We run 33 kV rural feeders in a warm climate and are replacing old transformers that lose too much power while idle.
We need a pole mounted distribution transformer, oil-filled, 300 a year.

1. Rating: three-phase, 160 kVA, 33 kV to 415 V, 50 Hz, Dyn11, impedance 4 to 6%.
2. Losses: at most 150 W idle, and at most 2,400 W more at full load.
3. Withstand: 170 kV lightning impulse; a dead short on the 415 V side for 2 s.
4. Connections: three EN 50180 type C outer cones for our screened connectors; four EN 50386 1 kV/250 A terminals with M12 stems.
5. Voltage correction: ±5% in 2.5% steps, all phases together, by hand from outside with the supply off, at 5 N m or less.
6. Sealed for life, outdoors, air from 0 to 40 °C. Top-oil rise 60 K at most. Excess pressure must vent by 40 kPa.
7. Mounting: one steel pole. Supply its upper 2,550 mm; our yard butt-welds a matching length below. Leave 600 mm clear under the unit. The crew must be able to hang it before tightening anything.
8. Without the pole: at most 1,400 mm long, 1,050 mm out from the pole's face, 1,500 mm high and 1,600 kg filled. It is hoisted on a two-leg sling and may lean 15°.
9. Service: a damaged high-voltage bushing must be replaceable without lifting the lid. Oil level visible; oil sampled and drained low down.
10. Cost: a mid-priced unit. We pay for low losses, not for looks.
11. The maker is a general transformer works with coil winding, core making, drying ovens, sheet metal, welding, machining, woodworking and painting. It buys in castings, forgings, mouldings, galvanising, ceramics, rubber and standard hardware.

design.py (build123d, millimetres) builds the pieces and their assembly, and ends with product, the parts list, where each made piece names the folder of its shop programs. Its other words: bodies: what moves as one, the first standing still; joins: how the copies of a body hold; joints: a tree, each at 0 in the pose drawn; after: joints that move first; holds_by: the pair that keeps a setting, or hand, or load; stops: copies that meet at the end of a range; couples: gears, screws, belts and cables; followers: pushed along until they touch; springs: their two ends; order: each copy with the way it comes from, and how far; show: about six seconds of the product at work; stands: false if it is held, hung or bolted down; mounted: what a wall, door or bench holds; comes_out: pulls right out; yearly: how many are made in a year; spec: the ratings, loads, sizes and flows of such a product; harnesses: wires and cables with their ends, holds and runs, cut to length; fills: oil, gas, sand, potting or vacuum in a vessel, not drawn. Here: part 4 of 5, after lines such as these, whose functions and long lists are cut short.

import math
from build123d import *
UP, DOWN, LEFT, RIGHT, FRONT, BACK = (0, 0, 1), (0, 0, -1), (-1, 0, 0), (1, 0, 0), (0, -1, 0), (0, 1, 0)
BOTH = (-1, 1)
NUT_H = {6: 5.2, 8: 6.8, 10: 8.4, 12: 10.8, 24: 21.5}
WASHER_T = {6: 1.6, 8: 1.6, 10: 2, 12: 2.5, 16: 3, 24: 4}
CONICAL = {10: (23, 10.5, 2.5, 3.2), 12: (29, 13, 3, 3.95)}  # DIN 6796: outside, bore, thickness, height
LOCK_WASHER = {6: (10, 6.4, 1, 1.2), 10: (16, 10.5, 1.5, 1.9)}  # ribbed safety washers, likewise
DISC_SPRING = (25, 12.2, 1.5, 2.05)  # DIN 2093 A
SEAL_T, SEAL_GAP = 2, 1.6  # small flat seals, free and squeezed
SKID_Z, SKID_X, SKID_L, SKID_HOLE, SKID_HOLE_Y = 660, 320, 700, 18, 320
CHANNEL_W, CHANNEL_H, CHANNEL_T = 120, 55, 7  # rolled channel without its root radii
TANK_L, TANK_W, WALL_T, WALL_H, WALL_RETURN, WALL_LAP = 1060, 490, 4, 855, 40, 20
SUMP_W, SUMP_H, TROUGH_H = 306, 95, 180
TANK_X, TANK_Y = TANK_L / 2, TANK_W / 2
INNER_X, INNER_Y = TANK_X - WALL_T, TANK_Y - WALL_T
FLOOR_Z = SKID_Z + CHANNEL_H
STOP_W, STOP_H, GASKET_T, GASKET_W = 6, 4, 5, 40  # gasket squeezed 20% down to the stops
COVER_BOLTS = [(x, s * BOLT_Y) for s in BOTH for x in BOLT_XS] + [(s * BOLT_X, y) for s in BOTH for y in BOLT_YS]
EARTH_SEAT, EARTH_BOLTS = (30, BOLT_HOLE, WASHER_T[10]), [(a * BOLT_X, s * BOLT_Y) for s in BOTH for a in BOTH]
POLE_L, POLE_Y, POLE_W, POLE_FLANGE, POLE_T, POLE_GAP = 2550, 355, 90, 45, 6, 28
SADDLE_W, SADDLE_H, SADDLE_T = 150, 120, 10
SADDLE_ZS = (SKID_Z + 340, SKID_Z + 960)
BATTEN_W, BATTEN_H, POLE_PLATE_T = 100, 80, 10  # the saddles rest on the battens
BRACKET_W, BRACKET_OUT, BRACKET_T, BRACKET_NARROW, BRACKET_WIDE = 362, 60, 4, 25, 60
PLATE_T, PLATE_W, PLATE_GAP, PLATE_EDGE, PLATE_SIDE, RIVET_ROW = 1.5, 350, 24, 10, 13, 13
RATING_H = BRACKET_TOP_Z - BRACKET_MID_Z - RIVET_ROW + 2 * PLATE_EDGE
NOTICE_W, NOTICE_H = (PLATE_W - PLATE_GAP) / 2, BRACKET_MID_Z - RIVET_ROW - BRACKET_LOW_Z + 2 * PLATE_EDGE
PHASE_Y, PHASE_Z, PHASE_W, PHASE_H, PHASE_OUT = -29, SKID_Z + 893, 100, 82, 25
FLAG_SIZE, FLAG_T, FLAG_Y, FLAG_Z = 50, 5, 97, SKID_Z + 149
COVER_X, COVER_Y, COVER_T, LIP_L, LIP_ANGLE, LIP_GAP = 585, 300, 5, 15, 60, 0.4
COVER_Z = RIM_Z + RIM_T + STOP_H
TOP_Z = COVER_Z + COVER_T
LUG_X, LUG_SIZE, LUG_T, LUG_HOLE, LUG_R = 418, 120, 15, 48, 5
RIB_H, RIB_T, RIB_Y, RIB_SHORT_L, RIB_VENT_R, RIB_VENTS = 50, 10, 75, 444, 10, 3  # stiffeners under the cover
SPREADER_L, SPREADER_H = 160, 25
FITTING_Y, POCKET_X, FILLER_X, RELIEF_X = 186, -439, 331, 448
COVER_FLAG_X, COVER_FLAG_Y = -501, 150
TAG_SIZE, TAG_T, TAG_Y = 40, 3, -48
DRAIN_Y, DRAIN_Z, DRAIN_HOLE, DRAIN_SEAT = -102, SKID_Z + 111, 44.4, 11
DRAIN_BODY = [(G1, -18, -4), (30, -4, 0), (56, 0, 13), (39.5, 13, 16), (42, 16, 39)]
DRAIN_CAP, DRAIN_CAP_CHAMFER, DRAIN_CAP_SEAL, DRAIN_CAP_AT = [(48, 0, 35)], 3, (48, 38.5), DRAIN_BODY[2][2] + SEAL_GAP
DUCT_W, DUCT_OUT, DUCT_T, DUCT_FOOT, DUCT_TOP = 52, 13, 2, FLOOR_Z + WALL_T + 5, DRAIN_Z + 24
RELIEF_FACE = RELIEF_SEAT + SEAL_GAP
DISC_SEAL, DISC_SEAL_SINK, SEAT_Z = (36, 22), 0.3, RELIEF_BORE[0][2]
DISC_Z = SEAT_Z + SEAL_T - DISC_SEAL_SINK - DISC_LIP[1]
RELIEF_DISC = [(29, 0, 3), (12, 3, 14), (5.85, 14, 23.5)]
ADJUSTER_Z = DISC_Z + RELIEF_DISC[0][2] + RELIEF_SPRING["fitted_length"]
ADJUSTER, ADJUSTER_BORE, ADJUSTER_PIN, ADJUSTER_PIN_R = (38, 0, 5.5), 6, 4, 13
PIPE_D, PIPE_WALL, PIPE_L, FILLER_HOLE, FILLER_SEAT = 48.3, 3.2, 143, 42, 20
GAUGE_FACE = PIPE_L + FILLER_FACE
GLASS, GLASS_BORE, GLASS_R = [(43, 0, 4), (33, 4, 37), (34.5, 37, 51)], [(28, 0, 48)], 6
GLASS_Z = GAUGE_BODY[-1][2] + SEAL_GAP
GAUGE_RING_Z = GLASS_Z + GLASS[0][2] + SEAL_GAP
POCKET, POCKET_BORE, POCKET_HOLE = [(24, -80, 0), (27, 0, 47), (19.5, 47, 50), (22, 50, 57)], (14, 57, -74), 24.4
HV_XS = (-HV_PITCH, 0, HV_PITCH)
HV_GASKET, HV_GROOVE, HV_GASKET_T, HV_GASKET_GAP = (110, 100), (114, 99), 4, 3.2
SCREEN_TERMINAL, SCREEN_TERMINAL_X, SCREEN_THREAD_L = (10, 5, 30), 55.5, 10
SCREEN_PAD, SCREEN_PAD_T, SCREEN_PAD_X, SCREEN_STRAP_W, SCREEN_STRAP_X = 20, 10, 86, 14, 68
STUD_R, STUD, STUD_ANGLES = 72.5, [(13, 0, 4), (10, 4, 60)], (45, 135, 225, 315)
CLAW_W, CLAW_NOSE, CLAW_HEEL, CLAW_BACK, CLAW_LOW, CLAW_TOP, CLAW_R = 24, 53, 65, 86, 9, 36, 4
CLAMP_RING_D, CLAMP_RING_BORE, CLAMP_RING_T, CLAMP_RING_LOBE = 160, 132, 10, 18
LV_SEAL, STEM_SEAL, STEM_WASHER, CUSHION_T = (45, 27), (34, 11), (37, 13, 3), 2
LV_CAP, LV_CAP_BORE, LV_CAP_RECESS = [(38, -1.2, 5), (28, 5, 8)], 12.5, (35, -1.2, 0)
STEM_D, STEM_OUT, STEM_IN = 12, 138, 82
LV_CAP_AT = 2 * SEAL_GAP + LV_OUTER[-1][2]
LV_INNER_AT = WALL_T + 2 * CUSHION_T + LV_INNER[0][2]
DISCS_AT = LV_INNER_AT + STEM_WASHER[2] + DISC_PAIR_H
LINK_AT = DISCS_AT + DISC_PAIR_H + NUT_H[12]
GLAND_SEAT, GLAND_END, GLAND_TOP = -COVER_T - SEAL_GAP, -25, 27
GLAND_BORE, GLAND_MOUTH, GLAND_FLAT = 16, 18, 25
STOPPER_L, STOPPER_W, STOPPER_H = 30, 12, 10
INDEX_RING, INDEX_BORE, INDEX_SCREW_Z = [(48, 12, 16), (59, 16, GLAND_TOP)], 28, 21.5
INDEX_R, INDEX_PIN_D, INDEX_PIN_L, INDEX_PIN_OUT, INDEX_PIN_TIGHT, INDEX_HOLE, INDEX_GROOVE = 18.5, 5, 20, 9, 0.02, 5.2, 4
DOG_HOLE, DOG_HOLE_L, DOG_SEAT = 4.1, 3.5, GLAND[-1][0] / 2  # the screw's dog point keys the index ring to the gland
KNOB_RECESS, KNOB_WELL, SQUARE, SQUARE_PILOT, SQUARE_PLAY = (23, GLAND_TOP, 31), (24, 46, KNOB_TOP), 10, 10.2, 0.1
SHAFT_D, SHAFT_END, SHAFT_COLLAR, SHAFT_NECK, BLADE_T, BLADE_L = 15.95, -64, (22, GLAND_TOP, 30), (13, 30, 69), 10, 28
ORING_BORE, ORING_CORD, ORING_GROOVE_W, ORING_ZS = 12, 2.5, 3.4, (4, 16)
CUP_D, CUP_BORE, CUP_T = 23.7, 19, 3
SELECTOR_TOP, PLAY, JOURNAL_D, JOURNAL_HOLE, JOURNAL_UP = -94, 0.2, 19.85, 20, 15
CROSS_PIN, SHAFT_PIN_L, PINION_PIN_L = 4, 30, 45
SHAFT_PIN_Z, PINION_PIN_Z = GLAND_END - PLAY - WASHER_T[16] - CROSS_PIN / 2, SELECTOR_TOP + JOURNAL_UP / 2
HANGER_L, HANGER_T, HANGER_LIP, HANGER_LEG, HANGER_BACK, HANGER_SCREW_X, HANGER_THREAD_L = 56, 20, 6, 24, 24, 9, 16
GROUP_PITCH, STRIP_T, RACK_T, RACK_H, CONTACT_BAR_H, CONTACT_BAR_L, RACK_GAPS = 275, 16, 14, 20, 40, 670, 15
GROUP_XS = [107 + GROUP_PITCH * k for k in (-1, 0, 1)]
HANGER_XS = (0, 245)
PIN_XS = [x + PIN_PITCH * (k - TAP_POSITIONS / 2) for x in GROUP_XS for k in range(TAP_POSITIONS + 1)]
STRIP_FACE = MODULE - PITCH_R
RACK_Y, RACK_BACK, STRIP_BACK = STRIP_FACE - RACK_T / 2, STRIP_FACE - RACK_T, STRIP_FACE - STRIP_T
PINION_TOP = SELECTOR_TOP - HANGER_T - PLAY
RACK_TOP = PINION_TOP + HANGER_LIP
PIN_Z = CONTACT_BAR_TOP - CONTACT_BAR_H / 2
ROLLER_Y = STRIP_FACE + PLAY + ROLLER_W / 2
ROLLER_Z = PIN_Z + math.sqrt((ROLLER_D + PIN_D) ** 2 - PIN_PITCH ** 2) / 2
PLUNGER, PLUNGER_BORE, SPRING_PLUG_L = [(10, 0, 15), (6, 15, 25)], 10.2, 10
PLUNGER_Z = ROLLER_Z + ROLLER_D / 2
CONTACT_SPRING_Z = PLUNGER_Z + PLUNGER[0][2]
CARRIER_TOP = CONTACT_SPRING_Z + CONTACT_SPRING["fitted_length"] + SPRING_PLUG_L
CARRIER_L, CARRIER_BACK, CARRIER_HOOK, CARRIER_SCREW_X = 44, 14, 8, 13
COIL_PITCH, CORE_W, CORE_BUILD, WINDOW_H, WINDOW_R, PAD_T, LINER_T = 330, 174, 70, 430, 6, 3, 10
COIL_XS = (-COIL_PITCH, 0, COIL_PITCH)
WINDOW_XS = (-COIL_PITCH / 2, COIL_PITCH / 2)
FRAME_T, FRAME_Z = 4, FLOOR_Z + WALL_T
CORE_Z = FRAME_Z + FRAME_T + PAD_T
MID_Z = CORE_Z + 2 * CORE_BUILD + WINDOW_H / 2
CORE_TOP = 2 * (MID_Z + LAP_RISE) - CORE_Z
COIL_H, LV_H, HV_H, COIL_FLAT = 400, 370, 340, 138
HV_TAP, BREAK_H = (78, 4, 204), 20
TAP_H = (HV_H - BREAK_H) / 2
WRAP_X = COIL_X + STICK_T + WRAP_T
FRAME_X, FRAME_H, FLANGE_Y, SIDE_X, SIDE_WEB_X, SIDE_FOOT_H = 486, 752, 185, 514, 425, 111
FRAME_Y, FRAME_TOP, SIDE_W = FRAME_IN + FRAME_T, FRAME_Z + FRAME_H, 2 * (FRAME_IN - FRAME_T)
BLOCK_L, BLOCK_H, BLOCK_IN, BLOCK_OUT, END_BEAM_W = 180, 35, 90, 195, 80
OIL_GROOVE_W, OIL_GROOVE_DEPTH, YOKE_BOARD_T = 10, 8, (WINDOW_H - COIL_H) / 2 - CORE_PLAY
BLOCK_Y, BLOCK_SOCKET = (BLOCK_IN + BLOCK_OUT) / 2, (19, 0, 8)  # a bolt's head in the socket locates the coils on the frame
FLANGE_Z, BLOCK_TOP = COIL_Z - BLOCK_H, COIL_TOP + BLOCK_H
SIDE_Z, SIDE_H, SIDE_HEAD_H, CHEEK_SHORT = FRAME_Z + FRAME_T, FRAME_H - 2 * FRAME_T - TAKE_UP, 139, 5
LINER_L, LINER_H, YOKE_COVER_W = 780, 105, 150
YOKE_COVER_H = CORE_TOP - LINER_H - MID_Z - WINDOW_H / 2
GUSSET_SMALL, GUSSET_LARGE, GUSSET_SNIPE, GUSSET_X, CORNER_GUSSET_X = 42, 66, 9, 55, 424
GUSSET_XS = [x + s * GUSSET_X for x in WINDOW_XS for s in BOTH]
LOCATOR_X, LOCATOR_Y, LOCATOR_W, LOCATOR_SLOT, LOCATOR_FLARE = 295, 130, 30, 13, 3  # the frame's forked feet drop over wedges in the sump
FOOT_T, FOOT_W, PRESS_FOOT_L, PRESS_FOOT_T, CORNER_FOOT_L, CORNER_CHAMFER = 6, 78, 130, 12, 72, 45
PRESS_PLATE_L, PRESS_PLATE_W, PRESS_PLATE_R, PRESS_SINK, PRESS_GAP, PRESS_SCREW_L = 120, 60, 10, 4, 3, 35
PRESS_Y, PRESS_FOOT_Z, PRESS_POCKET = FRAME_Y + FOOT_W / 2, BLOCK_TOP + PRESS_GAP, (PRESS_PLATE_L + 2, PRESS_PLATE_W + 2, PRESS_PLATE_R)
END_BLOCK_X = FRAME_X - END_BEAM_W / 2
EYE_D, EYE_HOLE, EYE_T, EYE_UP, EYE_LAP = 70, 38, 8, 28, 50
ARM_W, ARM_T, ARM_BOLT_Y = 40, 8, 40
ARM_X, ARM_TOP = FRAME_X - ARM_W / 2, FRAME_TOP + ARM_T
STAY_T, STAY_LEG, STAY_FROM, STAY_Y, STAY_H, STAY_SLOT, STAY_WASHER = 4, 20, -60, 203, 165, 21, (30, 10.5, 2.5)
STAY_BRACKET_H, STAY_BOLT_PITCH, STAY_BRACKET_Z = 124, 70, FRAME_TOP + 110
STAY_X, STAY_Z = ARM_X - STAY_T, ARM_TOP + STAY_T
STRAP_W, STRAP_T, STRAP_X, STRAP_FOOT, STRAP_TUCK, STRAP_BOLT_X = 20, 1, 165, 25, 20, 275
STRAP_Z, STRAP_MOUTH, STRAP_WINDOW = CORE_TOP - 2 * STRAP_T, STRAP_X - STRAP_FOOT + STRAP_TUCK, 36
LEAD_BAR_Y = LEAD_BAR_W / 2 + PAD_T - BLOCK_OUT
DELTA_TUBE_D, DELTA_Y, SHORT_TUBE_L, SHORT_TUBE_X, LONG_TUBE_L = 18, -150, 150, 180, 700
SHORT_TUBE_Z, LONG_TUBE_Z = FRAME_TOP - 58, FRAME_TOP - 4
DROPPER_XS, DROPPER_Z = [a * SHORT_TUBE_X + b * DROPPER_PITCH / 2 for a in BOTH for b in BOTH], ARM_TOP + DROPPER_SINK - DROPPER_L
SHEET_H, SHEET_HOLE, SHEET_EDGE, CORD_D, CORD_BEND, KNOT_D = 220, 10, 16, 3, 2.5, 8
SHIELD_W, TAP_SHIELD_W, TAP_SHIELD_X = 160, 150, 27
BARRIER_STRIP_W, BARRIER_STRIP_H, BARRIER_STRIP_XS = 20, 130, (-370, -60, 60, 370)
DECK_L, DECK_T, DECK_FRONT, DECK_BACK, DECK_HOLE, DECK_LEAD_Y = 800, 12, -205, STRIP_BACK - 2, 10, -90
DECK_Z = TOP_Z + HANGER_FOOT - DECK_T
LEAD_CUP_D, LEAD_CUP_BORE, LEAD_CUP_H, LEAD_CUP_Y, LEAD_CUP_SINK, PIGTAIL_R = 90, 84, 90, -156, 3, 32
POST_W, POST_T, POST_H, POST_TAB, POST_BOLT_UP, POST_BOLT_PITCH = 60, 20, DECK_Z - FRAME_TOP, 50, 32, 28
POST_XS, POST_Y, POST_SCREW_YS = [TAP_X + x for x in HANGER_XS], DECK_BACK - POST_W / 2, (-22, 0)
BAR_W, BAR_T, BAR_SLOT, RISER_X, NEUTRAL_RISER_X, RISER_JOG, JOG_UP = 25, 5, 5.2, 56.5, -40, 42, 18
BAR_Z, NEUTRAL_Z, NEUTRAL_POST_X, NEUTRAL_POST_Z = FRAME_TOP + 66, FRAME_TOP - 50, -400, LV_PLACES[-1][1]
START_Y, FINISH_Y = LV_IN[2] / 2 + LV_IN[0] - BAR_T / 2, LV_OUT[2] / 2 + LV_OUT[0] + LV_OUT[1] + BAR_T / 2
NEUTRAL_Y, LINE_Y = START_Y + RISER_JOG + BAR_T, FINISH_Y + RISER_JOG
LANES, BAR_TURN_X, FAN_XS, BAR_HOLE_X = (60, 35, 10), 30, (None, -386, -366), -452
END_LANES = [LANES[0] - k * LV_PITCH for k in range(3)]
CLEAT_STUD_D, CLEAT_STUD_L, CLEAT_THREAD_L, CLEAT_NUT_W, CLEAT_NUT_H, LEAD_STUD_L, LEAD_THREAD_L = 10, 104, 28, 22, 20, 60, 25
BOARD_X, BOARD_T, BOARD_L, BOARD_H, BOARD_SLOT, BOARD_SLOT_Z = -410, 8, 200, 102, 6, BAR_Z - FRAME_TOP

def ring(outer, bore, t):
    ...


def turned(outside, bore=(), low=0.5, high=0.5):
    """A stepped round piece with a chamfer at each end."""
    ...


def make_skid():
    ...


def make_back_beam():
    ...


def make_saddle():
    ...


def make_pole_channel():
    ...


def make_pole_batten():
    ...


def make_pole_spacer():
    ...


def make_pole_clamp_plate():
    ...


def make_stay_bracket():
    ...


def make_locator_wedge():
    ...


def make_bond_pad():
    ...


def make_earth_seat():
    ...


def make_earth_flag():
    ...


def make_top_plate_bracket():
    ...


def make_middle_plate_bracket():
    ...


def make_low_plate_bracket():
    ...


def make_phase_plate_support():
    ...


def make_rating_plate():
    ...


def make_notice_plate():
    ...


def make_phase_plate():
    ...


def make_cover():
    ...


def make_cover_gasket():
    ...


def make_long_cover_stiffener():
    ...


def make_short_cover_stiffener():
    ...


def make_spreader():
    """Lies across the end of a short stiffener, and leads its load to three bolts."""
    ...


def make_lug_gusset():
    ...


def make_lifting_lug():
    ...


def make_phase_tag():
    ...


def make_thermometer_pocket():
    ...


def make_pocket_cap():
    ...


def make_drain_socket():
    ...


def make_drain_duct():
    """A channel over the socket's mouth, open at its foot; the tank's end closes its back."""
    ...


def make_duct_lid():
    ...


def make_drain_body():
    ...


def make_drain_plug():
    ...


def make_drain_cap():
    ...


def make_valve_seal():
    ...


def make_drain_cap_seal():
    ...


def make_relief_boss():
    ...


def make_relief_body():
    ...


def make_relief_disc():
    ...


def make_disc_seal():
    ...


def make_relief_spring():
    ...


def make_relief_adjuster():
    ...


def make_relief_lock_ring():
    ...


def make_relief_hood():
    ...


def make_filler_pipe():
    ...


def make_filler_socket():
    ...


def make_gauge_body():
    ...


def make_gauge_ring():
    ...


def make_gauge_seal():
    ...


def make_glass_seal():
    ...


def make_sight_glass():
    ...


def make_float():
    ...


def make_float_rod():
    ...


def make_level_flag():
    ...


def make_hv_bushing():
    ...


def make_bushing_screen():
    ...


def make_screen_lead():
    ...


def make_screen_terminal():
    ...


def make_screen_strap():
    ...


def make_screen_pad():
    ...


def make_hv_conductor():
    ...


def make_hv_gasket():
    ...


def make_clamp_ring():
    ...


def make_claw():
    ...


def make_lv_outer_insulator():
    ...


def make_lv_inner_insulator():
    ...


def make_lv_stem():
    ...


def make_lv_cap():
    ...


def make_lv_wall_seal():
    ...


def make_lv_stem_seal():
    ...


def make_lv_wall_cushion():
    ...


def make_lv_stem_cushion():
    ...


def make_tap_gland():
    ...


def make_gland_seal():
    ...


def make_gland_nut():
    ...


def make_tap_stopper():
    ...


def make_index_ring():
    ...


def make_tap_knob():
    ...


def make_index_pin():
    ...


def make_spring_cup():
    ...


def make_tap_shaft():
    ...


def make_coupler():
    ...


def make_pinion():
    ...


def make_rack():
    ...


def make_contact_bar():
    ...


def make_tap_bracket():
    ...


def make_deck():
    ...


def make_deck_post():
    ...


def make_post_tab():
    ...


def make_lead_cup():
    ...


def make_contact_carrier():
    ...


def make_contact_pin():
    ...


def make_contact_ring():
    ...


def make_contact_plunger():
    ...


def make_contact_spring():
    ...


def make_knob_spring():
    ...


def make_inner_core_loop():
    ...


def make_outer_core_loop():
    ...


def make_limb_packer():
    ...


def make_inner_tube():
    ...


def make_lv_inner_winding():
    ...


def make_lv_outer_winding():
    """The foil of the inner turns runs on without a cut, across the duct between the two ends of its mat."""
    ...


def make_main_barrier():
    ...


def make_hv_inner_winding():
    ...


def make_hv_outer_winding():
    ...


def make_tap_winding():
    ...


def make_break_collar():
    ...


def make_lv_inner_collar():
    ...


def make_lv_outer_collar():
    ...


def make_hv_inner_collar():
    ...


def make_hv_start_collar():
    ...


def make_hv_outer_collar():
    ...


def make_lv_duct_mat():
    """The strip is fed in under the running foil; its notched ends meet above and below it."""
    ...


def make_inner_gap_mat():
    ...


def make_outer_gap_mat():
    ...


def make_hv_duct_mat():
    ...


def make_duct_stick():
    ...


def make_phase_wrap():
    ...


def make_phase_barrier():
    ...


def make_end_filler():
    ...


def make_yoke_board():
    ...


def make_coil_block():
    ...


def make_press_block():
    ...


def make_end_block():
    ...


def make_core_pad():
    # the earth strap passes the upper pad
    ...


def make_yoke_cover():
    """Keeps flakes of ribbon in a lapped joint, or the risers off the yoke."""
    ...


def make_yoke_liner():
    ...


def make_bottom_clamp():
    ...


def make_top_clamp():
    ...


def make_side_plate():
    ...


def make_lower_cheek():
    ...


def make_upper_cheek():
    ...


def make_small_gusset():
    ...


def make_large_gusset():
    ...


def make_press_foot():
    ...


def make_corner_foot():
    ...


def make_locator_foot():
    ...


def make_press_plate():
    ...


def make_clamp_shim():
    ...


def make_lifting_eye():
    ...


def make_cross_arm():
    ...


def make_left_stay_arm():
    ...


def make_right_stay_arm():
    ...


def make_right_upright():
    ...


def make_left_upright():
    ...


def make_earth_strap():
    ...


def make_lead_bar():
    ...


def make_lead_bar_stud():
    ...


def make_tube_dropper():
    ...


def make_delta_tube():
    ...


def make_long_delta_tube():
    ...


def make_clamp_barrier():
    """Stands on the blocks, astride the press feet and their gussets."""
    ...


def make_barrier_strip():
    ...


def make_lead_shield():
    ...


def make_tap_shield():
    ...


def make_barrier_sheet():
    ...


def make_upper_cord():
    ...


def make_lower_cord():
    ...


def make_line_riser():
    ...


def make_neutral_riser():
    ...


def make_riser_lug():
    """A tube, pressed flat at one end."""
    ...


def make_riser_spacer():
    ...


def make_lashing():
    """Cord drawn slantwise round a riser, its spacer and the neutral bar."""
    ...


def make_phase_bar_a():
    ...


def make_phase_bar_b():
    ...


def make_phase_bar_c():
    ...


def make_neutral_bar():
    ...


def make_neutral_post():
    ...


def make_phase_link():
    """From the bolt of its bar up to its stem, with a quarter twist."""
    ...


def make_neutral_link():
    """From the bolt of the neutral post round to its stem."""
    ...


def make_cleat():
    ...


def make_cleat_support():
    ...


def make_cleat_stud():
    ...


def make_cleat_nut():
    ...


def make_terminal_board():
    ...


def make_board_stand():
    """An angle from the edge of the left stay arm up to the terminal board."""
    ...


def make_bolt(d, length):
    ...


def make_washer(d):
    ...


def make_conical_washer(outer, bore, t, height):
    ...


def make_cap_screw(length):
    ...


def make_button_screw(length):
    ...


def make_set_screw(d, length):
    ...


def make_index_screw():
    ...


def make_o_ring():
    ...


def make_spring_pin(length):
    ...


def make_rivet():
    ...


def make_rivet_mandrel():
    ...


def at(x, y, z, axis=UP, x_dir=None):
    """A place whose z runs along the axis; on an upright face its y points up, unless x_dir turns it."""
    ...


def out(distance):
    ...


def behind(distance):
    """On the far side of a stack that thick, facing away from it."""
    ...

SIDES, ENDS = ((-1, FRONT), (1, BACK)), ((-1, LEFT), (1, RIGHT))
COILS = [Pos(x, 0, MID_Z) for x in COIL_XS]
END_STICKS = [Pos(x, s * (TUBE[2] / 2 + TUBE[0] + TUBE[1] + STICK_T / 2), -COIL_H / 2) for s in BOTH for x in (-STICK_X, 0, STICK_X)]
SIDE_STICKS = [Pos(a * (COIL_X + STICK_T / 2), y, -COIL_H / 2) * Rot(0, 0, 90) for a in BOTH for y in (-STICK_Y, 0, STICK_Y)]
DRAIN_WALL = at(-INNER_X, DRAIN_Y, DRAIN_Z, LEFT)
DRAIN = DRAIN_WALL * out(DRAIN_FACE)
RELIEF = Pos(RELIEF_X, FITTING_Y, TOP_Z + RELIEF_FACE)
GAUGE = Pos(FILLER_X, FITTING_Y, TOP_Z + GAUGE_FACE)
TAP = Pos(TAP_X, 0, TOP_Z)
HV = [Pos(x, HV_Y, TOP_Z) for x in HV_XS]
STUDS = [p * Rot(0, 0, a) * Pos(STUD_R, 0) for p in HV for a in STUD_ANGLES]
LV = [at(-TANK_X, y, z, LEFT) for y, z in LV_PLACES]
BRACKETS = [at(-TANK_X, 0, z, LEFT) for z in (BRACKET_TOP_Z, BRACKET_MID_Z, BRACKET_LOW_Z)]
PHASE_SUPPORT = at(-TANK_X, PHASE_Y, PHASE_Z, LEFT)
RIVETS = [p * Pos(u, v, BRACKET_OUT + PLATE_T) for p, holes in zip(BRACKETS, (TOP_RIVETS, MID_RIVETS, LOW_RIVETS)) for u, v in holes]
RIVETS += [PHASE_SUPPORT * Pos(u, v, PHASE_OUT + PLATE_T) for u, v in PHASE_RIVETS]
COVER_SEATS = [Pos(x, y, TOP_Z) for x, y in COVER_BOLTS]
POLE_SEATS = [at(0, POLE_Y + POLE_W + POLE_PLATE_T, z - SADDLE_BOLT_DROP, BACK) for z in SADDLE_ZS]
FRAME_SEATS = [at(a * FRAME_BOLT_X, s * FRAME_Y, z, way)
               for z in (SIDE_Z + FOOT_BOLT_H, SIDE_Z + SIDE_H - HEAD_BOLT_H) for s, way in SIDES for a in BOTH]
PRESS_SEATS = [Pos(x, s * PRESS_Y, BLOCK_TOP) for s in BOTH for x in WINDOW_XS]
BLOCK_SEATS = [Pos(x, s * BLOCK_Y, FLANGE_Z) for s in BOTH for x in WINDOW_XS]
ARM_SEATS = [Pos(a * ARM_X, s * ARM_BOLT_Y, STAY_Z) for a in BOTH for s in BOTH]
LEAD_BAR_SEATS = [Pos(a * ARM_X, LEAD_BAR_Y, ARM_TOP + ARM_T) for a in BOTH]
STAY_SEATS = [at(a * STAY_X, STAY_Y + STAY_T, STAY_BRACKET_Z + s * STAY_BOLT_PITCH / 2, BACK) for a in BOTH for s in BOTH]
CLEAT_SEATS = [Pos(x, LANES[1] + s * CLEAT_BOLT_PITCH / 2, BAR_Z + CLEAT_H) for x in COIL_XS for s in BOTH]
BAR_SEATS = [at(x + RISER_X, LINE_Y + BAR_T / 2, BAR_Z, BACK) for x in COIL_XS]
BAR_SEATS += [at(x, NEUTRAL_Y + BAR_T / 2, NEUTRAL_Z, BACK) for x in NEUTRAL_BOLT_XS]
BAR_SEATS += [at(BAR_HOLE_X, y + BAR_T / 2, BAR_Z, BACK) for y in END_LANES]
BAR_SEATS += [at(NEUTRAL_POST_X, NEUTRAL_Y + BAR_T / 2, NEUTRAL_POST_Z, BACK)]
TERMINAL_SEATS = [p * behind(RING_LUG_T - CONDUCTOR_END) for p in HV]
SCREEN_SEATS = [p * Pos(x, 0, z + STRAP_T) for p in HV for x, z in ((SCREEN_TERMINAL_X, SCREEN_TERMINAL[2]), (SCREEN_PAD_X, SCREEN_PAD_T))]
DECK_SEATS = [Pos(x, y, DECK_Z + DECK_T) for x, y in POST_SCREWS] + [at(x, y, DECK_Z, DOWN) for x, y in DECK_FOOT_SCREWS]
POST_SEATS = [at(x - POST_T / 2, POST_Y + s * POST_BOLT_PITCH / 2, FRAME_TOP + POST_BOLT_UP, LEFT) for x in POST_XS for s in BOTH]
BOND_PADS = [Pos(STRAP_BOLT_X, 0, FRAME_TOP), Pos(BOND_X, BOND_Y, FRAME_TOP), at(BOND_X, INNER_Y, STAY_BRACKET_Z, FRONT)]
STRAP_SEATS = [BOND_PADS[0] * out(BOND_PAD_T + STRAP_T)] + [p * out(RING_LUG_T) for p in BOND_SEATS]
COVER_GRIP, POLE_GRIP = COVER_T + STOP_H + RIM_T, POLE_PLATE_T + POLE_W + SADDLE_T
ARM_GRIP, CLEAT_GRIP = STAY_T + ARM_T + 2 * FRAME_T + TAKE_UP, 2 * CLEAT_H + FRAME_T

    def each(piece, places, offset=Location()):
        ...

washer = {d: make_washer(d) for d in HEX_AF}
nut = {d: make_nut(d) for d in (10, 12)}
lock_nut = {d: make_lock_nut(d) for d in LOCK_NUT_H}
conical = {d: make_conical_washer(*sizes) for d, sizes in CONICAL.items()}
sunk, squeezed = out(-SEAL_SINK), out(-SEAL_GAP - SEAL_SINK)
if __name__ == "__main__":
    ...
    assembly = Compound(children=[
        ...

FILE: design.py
        *each(make_skid(), [at(s * SKID_X, 0, FLOOR_Z, DOWN, BACK) for s in BOTH]),  # Skid
        *each(make_back_beam(), [at(0, TANK_Y + CHANNEL_H, z, FRONT) for z in SADDLE_ZS]),  # Back beam
        *each(make_saddle(), [at(0, TANK_Y + CHANNEL_H, z, BACK) for z in SADDLE_ZS]),  # Saddle
        *each(make_stay_bracket(), [at(s * STAY_X, INNER_Y, STAY_BRACKET_Z, FRONT) for s in BOTH]),  # Stay bracket
        *each(make_locator_wedge(), [at(a * LOCATOR_X, s * (WALL_T - SUMP_W / 2), FRAME_Z, (s, 0, 0), way) for s, way in SIDES for a in BOTH]),  # Locator wedge
        *each(make_earth_flag(), [at(-INNER_X - FLAG_SIZE / 2, FLAG_Y, FLAG_Z, FRONT), at(COVER_FLAG_X, COVER_FLAG_Y, TOP_Z + FLAG_SIZE / 2, LEFT)]),  # Earth flag
        BRACKETS[0] * make_top_plate_bracket(),  # Top plate bracket-1
        BRACKETS[1] * make_middle_plate_bracket(),  # Middle plate bracket-1
        BRACKETS[2] * make_low_plate_bracket(),  # Low plate bracket-1
        PHASE_SUPPORT * make_phase_plate_support(),  # Phase plate support-1
        BRACKETS[0] * Pos(0, PLATE_EDGE - RATING_H / 2, BRACKET_OUT) * make_rating_plate(),  # Rating plate-1
        *each(make_notice_plate(), [BRACKETS[2] * Pos(s * (NOTICE_W + PLATE_GAP) / 2, NOTICE_H / 2 - PLATE_EDGE, BRACKET_OUT) for s in BOTH]),  # Notice plate
        PHASE_SUPPORT * out(PHASE_OUT) * make_phase_plate(),  # Phase plate-1
        *each(make_rivet(), RIVETS),  # Rivet
        *each(make_rivet_mandrel(), RIVETS),  # Rivet mandrel

        *each(make_pole_channel(), [at(-s * (POLE_GAP / 2 + POLE_FLANGE), POLE_Y + POLE_W / 2, POLE_L / 2, way, UP) for s, way in ENDS]),  # Pole channel
        *each(make_pole_batten(), [at(0, POLE_Y + (1 + s) * POLE_W / 2, z - (SADDLE_H + BATTEN_H) / 2, way) for s, way in SIDES for z in SADDLE_ZS]),  # Pole batten
        *each(make_pole_spacer(), POLE_SEATS, behind(POLE_PLATE_T + POLE_T)),  # Pole spacer
        *each(make_pole_clamp_plate(), POLE_SEATS, out(-POLE_PLATE_T)),  # Pole clamp plate
        *each(make_bolt(24, 150), POLE_SEATS, out(WASHER_T[24])),  # Pole bolt
        *each(washer[24], POLE_SEATS),  # Pole washer
        *each(washer[24], POLE_SEATS, behind(POLE_GRIP)),  # Pole washer
        *each(lock_nut[24], POLE_SEATS, behind(POLE_GRIP + WASHER_T[24])),  # Pole nut

        DRAIN_WALL * make_drain_socket(),  # Drain socket-1
        at(WALL_T - INNER_X, DRAIN_Y, (DUCT_FOOT + DUCT_TOP) / 2, RIGHT) * make_drain_duct(),  # Drain duct-1
        Pos(WALL_T - INNER_X + DUCT_OUT / 2, DRAIN_Y, DUCT_TOP) * make_duct_lid(),  # Duct lid-1
        *each(make_valve_seal(), [DRAIN, RELIEF], squeezed),  # Valve seal
        DRAIN * make_drain_body(),  # Drain body-1
        DRAIN * make_drain_plug(),  # Drain plug-1
        DRAIN * out(DRAIN_BODY[2][2]) * sunk * make_drain_cap_seal(),  # Drain cap seal-1
        DRAIN * out(DRAIN_CAP_AT) * make_drain_cap(),  # Drain cap-1

        Pos(0, 0, COVER_Z) * make_cover(),  # Cover-1
        Pos(0, 0, COVER_Z - (STOP_H + GASKET_T) / 2) * make_cover_gasket(),  # Cover gasket-1
        *each(make_bolt(10, 30), COVER_SEATS),  # Cover bolt
        *each(washer[10], [Pos(*hole, TOP_Z) for hole in COVER_BOLTS if hole not in EARTH_BOLTS], behind(COVER_GRIP)),  # Cover washer
        *each(make_earth_seat(), [Pos(*hole, TOP_Z) for hole in EARTH_BOLTS], behind(COVER_GRIP)),  # Earth seat
        *each(nut[10], COVER_SEATS, behind(COVER_GRIP + WASHER_T[10])),  # Cover nut
        *each(make_long_cover_stiffener(), [Pos(0, s * RIB_Y, COVER_Z - RIB_H) for s in BOTH]),  # Long cover stiffener
        *each(make_short_cover_stiffener(), [Pos(s * LUG_X, 0, COVER_Z - RIB_H) for s in BOTH]),  # Short cover stiffener
        *each(make_spreader(), [Pos(a * LUG_X, s * (RIB_SHORT_L + RIB_T) / 2, COVER_Z - SPREADER_H) for a in BOTH for s in BOTH]),  # Spreader
        *each(make_lug_gusset(), [at(a * LUG_X + s * RIB_T / 2, 0, COVER_Z, (0, s, 0), way) for a in BOTH for s, way in ENDS]),  # Lug gusset
        *each(make_lifting_lug(), [at(s * LUG_X, LUG_T / 2, TOP_Z + LUG_SIZE / 2, FRONT) for s in BOTH]),  # Lifting lug
        *each(make_phase_tag(), [Pos(x, TAG_Y, TOP_Z) for x in HV_XS]),  # Phase tag
        Pos(POCKET_X, FITTING_Y, TOP_Z) * make_thermometer_pocket(),  # Thermometer pocket-1
        Pos(POCKET_X, FITTING_Y, TOP_Z + POCKET[1][2]) * make_pocket_cap(),  # Pocket cap-1

        RELIEF * out(-RELIEF_FACE) * make_relief_boss(),  # Relief boss-1
        RELIEF * make_relief_body(),  # Relief body-1
        RELIEF * out(SEAT_Z) * make_disc_seal(),  # Disc seal-1
        RELIEF * out(DISC_Z) * make_relief_disc(),  # Relief disc-1
        RELIEF * out(DISC_Z + RELIEF_DISC[0][2]) * make_relief_spring(),  # Relief spring-1
        RELIEF * out(ADJUSTER_Z) * make_relief_adjuster(),  # Relief adjuster-1
        RELIEF * out(ADJUSTER_Z + ADJUSTER[2]) * make_relief_lock_ring(),  # Relief lock ring-1
        RELIEF * make_relief_hood(),  # Relief hood-1

        GAUGE * out(-GAUGE_FACE) * make_filler_pipe(),  # Filler pipe-1
        GAUGE * out(PIPE_L - GAUGE_FACE) * make_filler_socket(),  # Filler socket-1
        GAUGE * squeezed * make_gauge_seal(),  # Gauge seal-1
        GAUGE * make_gauge_body(),  # Gauge body-1
        *each(make_glass_seal(), [GAUGE * out(z) for z in (GLASS_Z - SEAL_GAP, GLASS_Z + GLASS[0][2])], sunk),  # Glass seal
        GAUGE * out(GLASS_Z) * make_sight_glass(),  # Sight glass-1
        GAUGE * out(GAUGE_RING_Z) * make_gauge_ring(),  # Gauge ring-1
        GAUGE * make_float(),  # Float-1
        GAUGE * make_float_rod(),  # Float rod-1
        GAUGE * make_level_flag(),  # Level flag-1

        *each(make_hv_bushing(), HV),  # HV bushing
        *each(make_bushing_screen(), HV),  # Bushing screen
        *each(make_screen_lead(), HV),  # Screen lead
        *each(make_screen_terminal(), HV, Pos(SCREEN_TERMINAL_X, 0)),  # Screen terminal
        *each(make_screen_pad(), HV, Pos(SCREEN_PAD_X, 0)),  # Screen pad
        *each(make_screen_strap(), HV),  # Screen strap
        *each(washer[6], SCREEN_SEATS),  # Screen washer
        *each(make_bolt(6, 10), SCREEN_SEATS, out(WASHER_T[6])),  # Screen bolt
        *each(make_hv_conductor(), HV),  # HV conductor
        *each(make_hv_gasket(), HV, out((HV_GASKET_GAP - HV_GASKET_T) / 2)),  # HV gasket
        *each(make_clamp_ring(), HV, out(CLAW_TOP)),  # Clamp ring
        *each(make_claw(), STUDS),  # Claw
        *each(turned(STUD, low=0, high=1), STUDS),  # Bushing stud
        *each(conical[10], STUDS, out(CLAW_TOP + CLAMP_RING_T)),  # Bushing washer
        *each(nut[10], STUDS, out(CLAW_TOP + CLAMP_RING_T + CONICAL[10][3])),  # Bushing nut
        *each(make_conical_washer(*LOCK_WASHER[10]), TERMINAL_SEATS),  # Terminal washer
        *each(make_bolt(10, 20), TERMINAL_SEATS, out(LOCK_WASHER[10][3])),  # Terminal bolt

        *each(make_lv_outer_insulator(), LV, out(SEAL_GAP)),  # LV outer insulator
        *each(make_lv_inner_insulator(), LV, behind(WALL_T + CUSHION_T)),  # LV inner insulator
        *each(make_lv_wall_seal(), LV, sunk),  # LV wall seal
        *each(make_lv_stem_seal(), LV, out(LV_CAP_AT) * squeezed),  # LV stem seal
        *each(make_lv_wall_cushion(), LV, behind(WALL_T)),  # LV wall cushion
        *each(make_lv_stem_cushion(), LV, out(-LV_INNER_AT)),  # LV stem cushion
        *each(make_lv_stem(), LV, out(-STEM_IN)),  # LV stem
        *each(make_lv_cap(), LV, out(LV_CAP_AT)),  # LV cap
        *each(ring(*STEM_WASHER), LV, behind(LV_INNER_AT)),  # Stem washer
        *each(make_conical_washer(*DISC_SPRING), [p * rim * out(k * DISC_SPRING[2]) for rim, pair in ((out(-DISCS_AT), (1, 0)), (behind(DISCS_AT), (0, 1))) for k in pair for p in LV]),  # Stem disc spring
        *each(conical[12], LV, behind(LINK_AT + BAR_T)),  # Stem conical washer
        *each(nut[12], LV, out(LV_CAP_AT + LV_CAP[-1][2])),  # Stem nut
        *each(nut[12], LV, behind(LINK_AT - NUT_H[12])),  # Stem nut
        *each(nut[12], LV, behind(LINK_AT + BAR_T + CONICAL[12][3])),  # Stem nut

        TAP * make_tap_gland(),  # Tap gland-1
        TAP * out(GLAND_SEAT) * sunk * make_gland_seal(),  # Gland seal-1
        TAP * make_gland_nut(),  # Gland nut-1
        TAP * Pos(GLAND_FLAT + PLAY + STOPPER_W / 2, 0, -COVER_T - STOPPER_H) * make_tap_stopper(),  # Tap stopper-1
        TAP * make_index_ring(),  # Index ring-1
        TAP * at(0, DOG_SEAT, INDEX_SCREW_Z, BACK) * make_index_screw(),  # Index screw-1
        TAP * make_tap_shaft(),  # Tap shaft-1
        *each(make_o_ring(), [TAP * out(z) for z in ORING_ZS]),  # Shaft O-ring
        TAP * behind(PLAY - GLAND_END) * make_washer(16),  # Shaft washer-1
        TAP * at(0, SHAFT_PIN_L / 2, SHAFT_PIN_Z, BACK) * make_spring_pin(SHAFT_PIN_L),  # Shaft pin-1
        TAP * make_tap_knob(),  # Tap knob-1
        TAP * Pos(0, -INDEX_R, GLAND_TOP - INDEX_PIN_OUT) * make_index_pin(),  # Index pin-1
        TAP * out(KNOB_WELL[1]) * make_knob_spring(),  # Knob spring-1
        TAP * make_spring_cup(),  # Spring cup-1
        TAP * out(SHAFT_NECK[2] + CUP_T) * make_button_screw(12),  # Knob screw-1
        TAP * out(PINION_TOP) * make_pinion(),  # Pinion-1
        TAP * at(PINION_PIN_L / 2, 0, PINION_PIN_Z, RIGHT) * make_spring_pin(PINION_PIN_L),  # Pinion pin-1
        TAP * make_coupler(),  # Coupler-1
        *each(make_tap_bracket(), [TAP * Pos(x, 0, SELECTOR_TOP) for x in HANGER_XS]),  # Tap bracket
        TAP * at(0, STRIP_FACE, PIN_Z, FRONT) * make_contact_bar(),  # Contact bar-1
        *each(make_cap_screw(35), [TAP * at(x + s * HANGER_SCREW_X, STRIP_BACK - HANGER_LEG, PIN_Z, FRONT) for x in HANGER_XS for s in BOTH]),  # Contact bar screw
        *each(make_contact_pin(), [TAP * at(x, STRIP_BACK, PIN_Z, FRONT) for x in PIN_XS]),  # Contact pin
        TAP * out(RACK_TOP - RACK_H) * make_rack(),  # Rack-1
        *each(make_contact_carrier(), [TAP * Pos(x, 0) for x in GROUP_XS]),  # Contact carrier
        *each(make_cap_screw(50), [TAP * Pos(x + s * CARRIER_SCREW_X, RACK_Y, CARRIER_TOP) for x in GROUP_XS for s in BOTH]),  # Carrier screw
        *each(make_contact_ring(), [TAP * at(x, ROLLER_Y, ROLLER_Z, FRONT) for x in GROUP_XS]),  # Contact ring
        *each(make_contact_plunger(), [TAP * Pos(x, ROLLER_Y, PLUNGER_Z) for x in GROUP_XS]),  # Contact plunger
        *each(make_contact_spring(), [TAP * Pos(x, ROLLER_Y, CONTACT_SPRING_Z) for x in GROUP_XS]),  # Contact spring
        *each(make_set_screw(12, SPRING_PLUG_L), [TAP * Pos(x, ROLLER_Y, CARRIER_TOP) for x in GROUP_XS]),  # Spring plug
        out(DECK_Z) * make_deck(),  # Deck-1
        *each(make_lead_cup(), [Pos(x, LEAD_CUP_Y, DECK_Z + DECK_T - LEAD_CUP_SINK) for x in HV_XS]),  # Lead cup
        *each(make_deck_post(), [Pos(x, POST_Y, FRAME_TOP) for x in POST_XS]),  # Deck post
        *each(make_cap_screw(25), DECK_SEATS),  # Deck screw
        *each(make_post_tab(), [at(x + POST_T / 2, POST_Y, FRAME_TOP + POST_TAB / 2, RIGHT) for x in POST_XS]),  # Post tab
        *each(washer[6], POST_SEATS),  # Post washer
        *each(make_bolt(6, 40), POST_SEATS, out(WASHER_T[6])),  # Post bolt
        *each(lock_nut[6], POST_SEATS, behind(POST_T + FOOT_T)),  # Post nut

        *each(make_inner_core_loop(), [at(x, 0, MID_Z, FRONT) for x in WINDOW_XS]),  # Inner core loop
        at(0, 0, MID_Z, FRONT) * make_outer_core_loop(),  # Outer core loop-1
        *each(make_inner_tube(), COILS),  # Inner tube
        *each(make_limb_packer(), [p * at(0, s * CORE_W / 2, 0, way) for p in COILS for s, way in SIDES]),  # Limb packer
        *each(make_lv_inner_winding(), COILS),  # LV inner winding
        *each(make_lv_outer_winding(), COILS),  # LV outer winding
        *each(make_main_barrier(), COILS),  # Main barrier
        *each(make_hv_inner_winding(), COILS),  # HV inner winding
        *each(make_hv_outer_winding(), COILS),  # HV outer winding
        *each(make_tap_winding(), [p * out(s * (BREAK_H + TAP_H) / 2) for p in COILS for s in BOTH]),  # Tap winding
        *each(make_break_collar(), COILS),  # Break collar
        *each(make_lv_inner_collar(), [p * out(s * (COIL_H + LV_H) / 4) for p in COILS for s in BOTH]),  # LV inner collar
        *each(make_lv_outer_collar(), [p * out(s * (COIL_H + LV_H) / 4) for p in COILS for s in BOTH]),  # LV outer collar
        *each(make_hv_inner_collar(), COILS, out(-(COIL_H + HV_H) / 4)),  # HV inner collar
        *each(make_hv_start_collar(), COILS, out((COIL_H + HV_H) / 4)),  # HV start collar
        *each(make_hv_outer_collar(), [p * out(s * (COIL_H + HV_H) / 4) for p in COILS for s in BOTH]),  # HV outer collar
        *each(make_lv_duct_mat(), COILS),  # LV duct mat
        *each(make_inner_gap_mat(), COILS),  # Inner gap mat
        *each(make_outer_gap_mat(), COILS),  # Outer gap mat
        *each(make_hv_duct_mat(), COILS),  # HV duct mat
        *each(make_duct_stick(), [p * stick for p in COILS for stick in END_STICKS + SIDE_STICKS]),  # Duct stick
        *each(make_phase_wrap(), [p * Rot(0, 0, a) for p in COILS for a in (180, 0)]),  # Phase wrap
        *each(make_phase_barrier(), [at(s * WRAP_X, 0, MID_Z, way) for s, way in ENDS]),  # Phase barrier
        *each(make_end_filler(), [at(s * (COIL_PITCH + WRAP_X), 0, MID_Z, way) for s, way in ENDS]),  # End filler
        *each(make_yoke_board(), [at(x, 0, MID_Z + s * (COIL_H / 2 + YOKE_BOARD_T), way) for s, way in zip(BOTH, (UP, DOWN)) for x in WINDOW_XS]),  # Yoke board
        *each(make_coil_block(), BLOCK_SEATS),  # Coil block
        *each(make_press_block(), [at(x, s * BLOCK_Y, BLOCK_TOP, DOWN) for s in BOTH for x in WINDOW_XS]),  # Press block
        *each(make_end_block(), [at(s * END_BLOCK_X, 0, z, way, BACK) for z, way in ((FLANGE_Z, UP), (BLOCK_TOP, DOWN)) for s in BOTH]),  # End block
        *each(make_bolt(10, 20), BLOCK_SEATS),  # Block bolt
        *each(washer[10], BLOCK_SEATS, behind(FRAME_T)),  # Block washer
        *each(lock_nut[10], BLOCK_SEATS, behind(FRAME_T + WASHER_T[10])),  # Block nut
        *each(make_core_pad(), [out(CORE_Z - PAD_T), out(CORE_TOP)]),  # Core pad
        *each(make_yoke_liner(), [at(0, s * CORE_W / 2, z, way) for z in (FLANGE_Z - LINER_H / 2 - 2 * FRAME_T, CORE_TOP - LINER_H / 2) for s, way in SIDES]),  # Yoke liner
        *each(make_yoke_cover(), [at(x, s * CORE_W / 2, MID_Z + (WINDOW_H + YOKE_COVER_H) / 2, way) for x in WINDOW_XS for s, way in SIDES]),  # Yoke cover
        *each(make_yoke_cover(), [at(x, CORE_W / 2, MID_Z + (WINDOW_H + YOKE_COVER_H) / 2, BACK) for x in COIL_XS]),  # Yoke cover

        out(FRAME_Z) * make_bottom_clamp(),  # Bottom clamp-1
        out(FRAME_TOP) * make_top_clamp(),  # Top clamp-1
        *each(make_side_plate(), [at(s * SIDE_X, 0, SIDE_Z, UP, way) for s, way in ENDS]),  # Side plate
        *each(make_clamp_shim(), [at(s * ARM_X, 0, SIDE_Z + SIDE_H, UP, way) for s, way in ENDS]),  # Clamp shim
        *each(make_lower_cheek(), [at(s * SIDE_X, b * (SIDE_W + FRAME_T) / 2, SIDE_Z, (0, -s, 0), way) for s, way in ENDS for b in BOTH]),  # Lower cheek
        *each(make_upper_cheek(), [at(s * SIDE_X, b * (SIDE_W + FRAME_T) / 2, SIDE_Z + SIDE_H, (0, s, 0), way) for s, way in ENDS for b in BOTH]),  # Upper cheek
        *each(make_locator_foot(), [at(a * LOCATOR_X, s * FRAME_Y, FRAME_Z, UP, way) for s, way in SIDES for a in BOTH]),  # Locator foot
        *each(make_small_gusset(), [at(a * (LOCATOR_X - (FRAME_T + LOCATOR_W) / 2), s * FRAME_Y, FRAME_Z, (s, 0, 0), way) for s, way in SIDES for a in BOTH]),  # Small gusset
        *each(make_large_gusset(), [at(x, s * FRAME_Y, PRESS_FOOT_Z + PRESS_FOOT_T, (s, 0, 0), way) for s, way in SIDES for x in GUSSET_XS]),  # Large gusset
        *each(make_large_gusset(), [at(a * CORNER_GUSSET_X, s * FRAME_Y, BLOCK_TOP + FOOT_T, (s, 0, 0), way) for s, way in SIDES for a in BOTH]),  # Large gusset
        *each(make_large_gusset(), [at(x, s * FRAME_Y, FLANGE_Z - FRAME_T, (-s, 0, 0), way) for s, way in SIDES for x in (-CORNER_GUSSET_X, *GUSSET_XS, CORNER_GUSSET_X)]),  # Large gusset
        *each(make_press_foot(), PRESS_SEATS, out(PRESS_GAP)),  # Press foot
        *each(make_corner_foot(), [at(a * (FRAME_X - CORNER_FOOT_L / 2), s * PRESS_Y, BLOCK_TOP + FOOT_T / 2, (0, 0, a * s), way) for s in BOTH for a, way in ENDS]),  # Corner foot
        *each(make_press_plate(), PRESS_SEATS, out(-PRESS_SINK)),  # Press plate
        *each(make_set_screw(12, PRESS_SCREW_L), PRESS_SEATS, out(FOOT_T - PRESS_SINK + PRESS_SCREW_L)),  # Press screw
        *each(washer[12], PRESS_SEATS, out(PRESS_GAP + PRESS_FOOT_T)),  # Press washer
        *each(nut[12], PRESS_SEATS, out(PRESS_GAP + PRESS_FOOT_T + WASHER_T[12])),  # Press lock nut
        *each(make_bolt(12, 30), FRAME_SEATS),  # Frame bolt
        *each(washer[12], FRAME_SEATS, behind(2 * FRAME_T)),  # Frame washer
        *each(lock_nut[12], FRAME_SEATS, behind(2 * FRAME_T + WASHER_T[12])),  # Frame nut
        *each(make_lifting_eye(), [at(s * COIL_PITCH / 2, s * FRAME_Y, FRAME_TOP + EYE_UP, way) for s, way in SIDES]),  # Lifting eye
        *each(make_lead_shield(), [at(x, FRAME_Y, (BLOCK_TOP + FRAME_TOP) / 2, BACK) for x in COIL_XS]),  # Lead shield
        *each(make_barrier_strip(), [at(x, -FRAME_Y, (BLOCK_TOP + FRAME_TOP) / 2, FRONT) for x in BARRIER_STRIP_XS]),  # Barrier strip
        at(0, -FRAME_Y - EYE_T, BLOCK_TOP, FRONT) * make_clamp_barrier(),  # Clamp barrier-1
        *each(make_cross_arm(), [Pos(s * ARM_X, 0, FRAME_TOP) for s in BOTH]),  # Cross arm
        Pos(0, LEAD_BAR_Y, ARM_TOP) * make_lead_bar(),  # Lead bar-1
        *each(make_tube_dropper(), [Pos(x, DELTA_Y, DROPPER_Z) for x in DROPPER_XS]),  # Tube dropper
        *each(make_delta_tube(), [at(s * SHORT_TUBE_X - SHORT_TUBE_L / 2, DELTA_Y, SHORT_TUBE_Z, RIGHT) for s in BOTH]),  # Delta tube
        at(-LONG_TUBE_L / 2, DELTA_Y, LONG_TUBE_Z, RIGHT) * make_long_delta_tube(),  # Long delta tube-1
        *each(make_barrier_sheet(), [at(0, s * BLOCK_OUT, ARM_TOP - SHEET_H / 2, way) for s, way in SIDES]),  # Barrier sheet
        *each(make_tap_shield(), [at(x + TAP_SHIELD_X, -BLOCK_OUT, (BLOCK_TOP + ARM_TOP) / 2, BACK) for x in COIL_XS]),  # Tap shield
        *each(make_upper_cord(), [at(0, 0, ARM_TOP - SHEET_EDGE, UP, way) for _, way in ENDS]),  # Upper cord
        *each(make_lower_cord(), [at(0, 0, ARM_TOP - SHEET_H + SHEET_EDGE, UP, way) for _, way in ENDS]),  # Lower cord
        Pos(-ARM_X, 0, ARM_TOP) * make_left_stay_arm(),  # Left stay arm-1
        Pos(ARM_X, 0, ARM_TOP) * make_right_stay_arm(),  # Right stay arm-1
        Pos(-ARM_X, STAY_Y, STAY_Z) * make_left_upright(),  # Left upright-1
        Pos(ARM_X, STAY_Y, STAY_Z) * make_right_upright(),  # Right upright-1
        *each(make_bolt(10, 45), ARM_SEATS),  # Arm bolt
        *each(washer[10], ARM_SEATS, behind(ARM_GRIP)),  # Arm washer
        *each(lock_nut[10], ARM_SEATS, behind(ARM_GRIP + WASHER_T[10])),  # Arm nut
        *each(make_lead_bar_stud(), LEAD_BAR_SEATS, out(-ARM_T - LEAD_STUD_L / 2)),  # Lead bar stud
        *each(make_bolt(10, 25), STAY_SEATS),  # Stay bolt
        *each(ring(*STAY_WASHER), STAY_SEATS, behind(2 * STAY_T)),  # Stay washer
        *each(conical[10], STAY_SEATS, behind(2 * STAY_T + STAY_WASHER[2])),  # Stay conical washer
        *each(nut[10], STAY_SEATS, behind(2 * STAY_T + STAY_WASHER[2] + CONICAL[10][3])),  # Stay nut
        *each(make_bond_pad(), BOND_PADS),  # Bond pad
        Pos(STRAP_X, 0, STRAP_Z) * make_earth_strap(),  # Earth strap-1
        *each(make_conical_washer(*LOCK_WASHER[6]), STRAP_SEATS),  # Strap lock washer
        *each(make_bolt(6, 12), STRAP_SEATS, out(LOCK_WASHER[6][3])),  # Strap bolt

        *each(make_line_riser(), [Pos(x + RISER_X, FINISH_Y, MID_Z) for x in COIL_XS]),  # Line riser
        *each(make_riser_lug(), [Pos(x + RISER_X, LINE_Y, BAR_Z) for x in COIL_XS]),  # Riser lug
        *each(make_neutral_riser(), [Pos(x + NEUTRAL_RISER_X, START_Y, MID_Z) for x in COIL_XS]),  # Neutral riser
        out(BAR_Z) * make_phase_bar_a(),  # Phase bar a-1
        out(BAR_Z) * make_phase_bar_b(),  # Phase bar b-1
        out(BAR_Z) * make_phase_bar_c(),  # Phase bar c-1
        at(0, NEUTRAL_Y + BAR_T / 2, NEUTRAL_Z, FRONT) * make_neutral_bar(),  # Neutral bar-1
        at(NEUTRAL_POST_X, NEUTRAL_Y - BAR_T / 2, (NEUTRAL_Z + NEUTRAL_POST_Z) / 2, FRONT) * make_neutral_post(),  # Neutral post-1
        *each(make_riser_spacer(), [at(x + RISER_X, NEUTRAL_Y + BAR_T / 2, NEUTRAL_Z, BACK) for x in COIL_XS]),  # Riser spacer
        *each(make_lashing(), [Pos(x + RISER_X, (NEUTRAL_Y + LINE_Y) / 2, NEUTRAL_Z) * Rot(0, 45, 0) for x in COIL_XS]),  # Lashing
        *each(make_phase_link(), [Pos(BAR_HOLE_X, y - BAR_T, BAR_Z) for y in END_LANES]),  # Phase link
        Pos(NEUTRAL_POST_X, NEUTRAL_Y, NEUTRAL_POST_Z) * make_neutral_link(),  # Neutral link-1
        *each(make_bolt(10, 30), BAR_SEATS, out(WASHER_T[10])),  # Bar bolt
        *each(washer[10], BAR_SEATS),  # Bar washer
        *each(conical[10], BAR_SEATS, behind(2 * BAR_T)),  # Bar conical washer
        *each(nut[10], BAR_SEATS, behind(2 * BAR_T + CONICAL[10][3])),  # Bar nut
        *each(make_cleat_support(), [Pos(x, LANES[1], FRAME_TOP) for x in COIL_XS]),  # Cleat support
        *each(make_cleat(), [at(x, LANES[1], BAR_Z, way) for way in (DOWN, UP) for x in COIL_XS]),  # Cleat
        *each(make_cleat_stud(), CLEAT_SEATS, out(-(CLEAT_GRIP + CLEAT_STUD_L) / 2)),  # Cleat stud
        *each(make_cleat_nut(), CLEAT_SEATS + [p * behind(CLEAT_GRIP) for p in CLEAT_SEATS]),  # Cleat nut
        *each(make_cleat_nut(), LEAD_BAR_SEATS + [p * behind(2 * ARM_T) for p in LEAD_BAR_SEATS]),  # Cleat nut
        at(BOARD_X, 0, FRAME_TOP, RIGHT) * make_terminal_board(),  # Terminal board-1
        Pos(BOARD_X, 0, FRAME_TOP) * make_board_stand(),  # Board stand-1
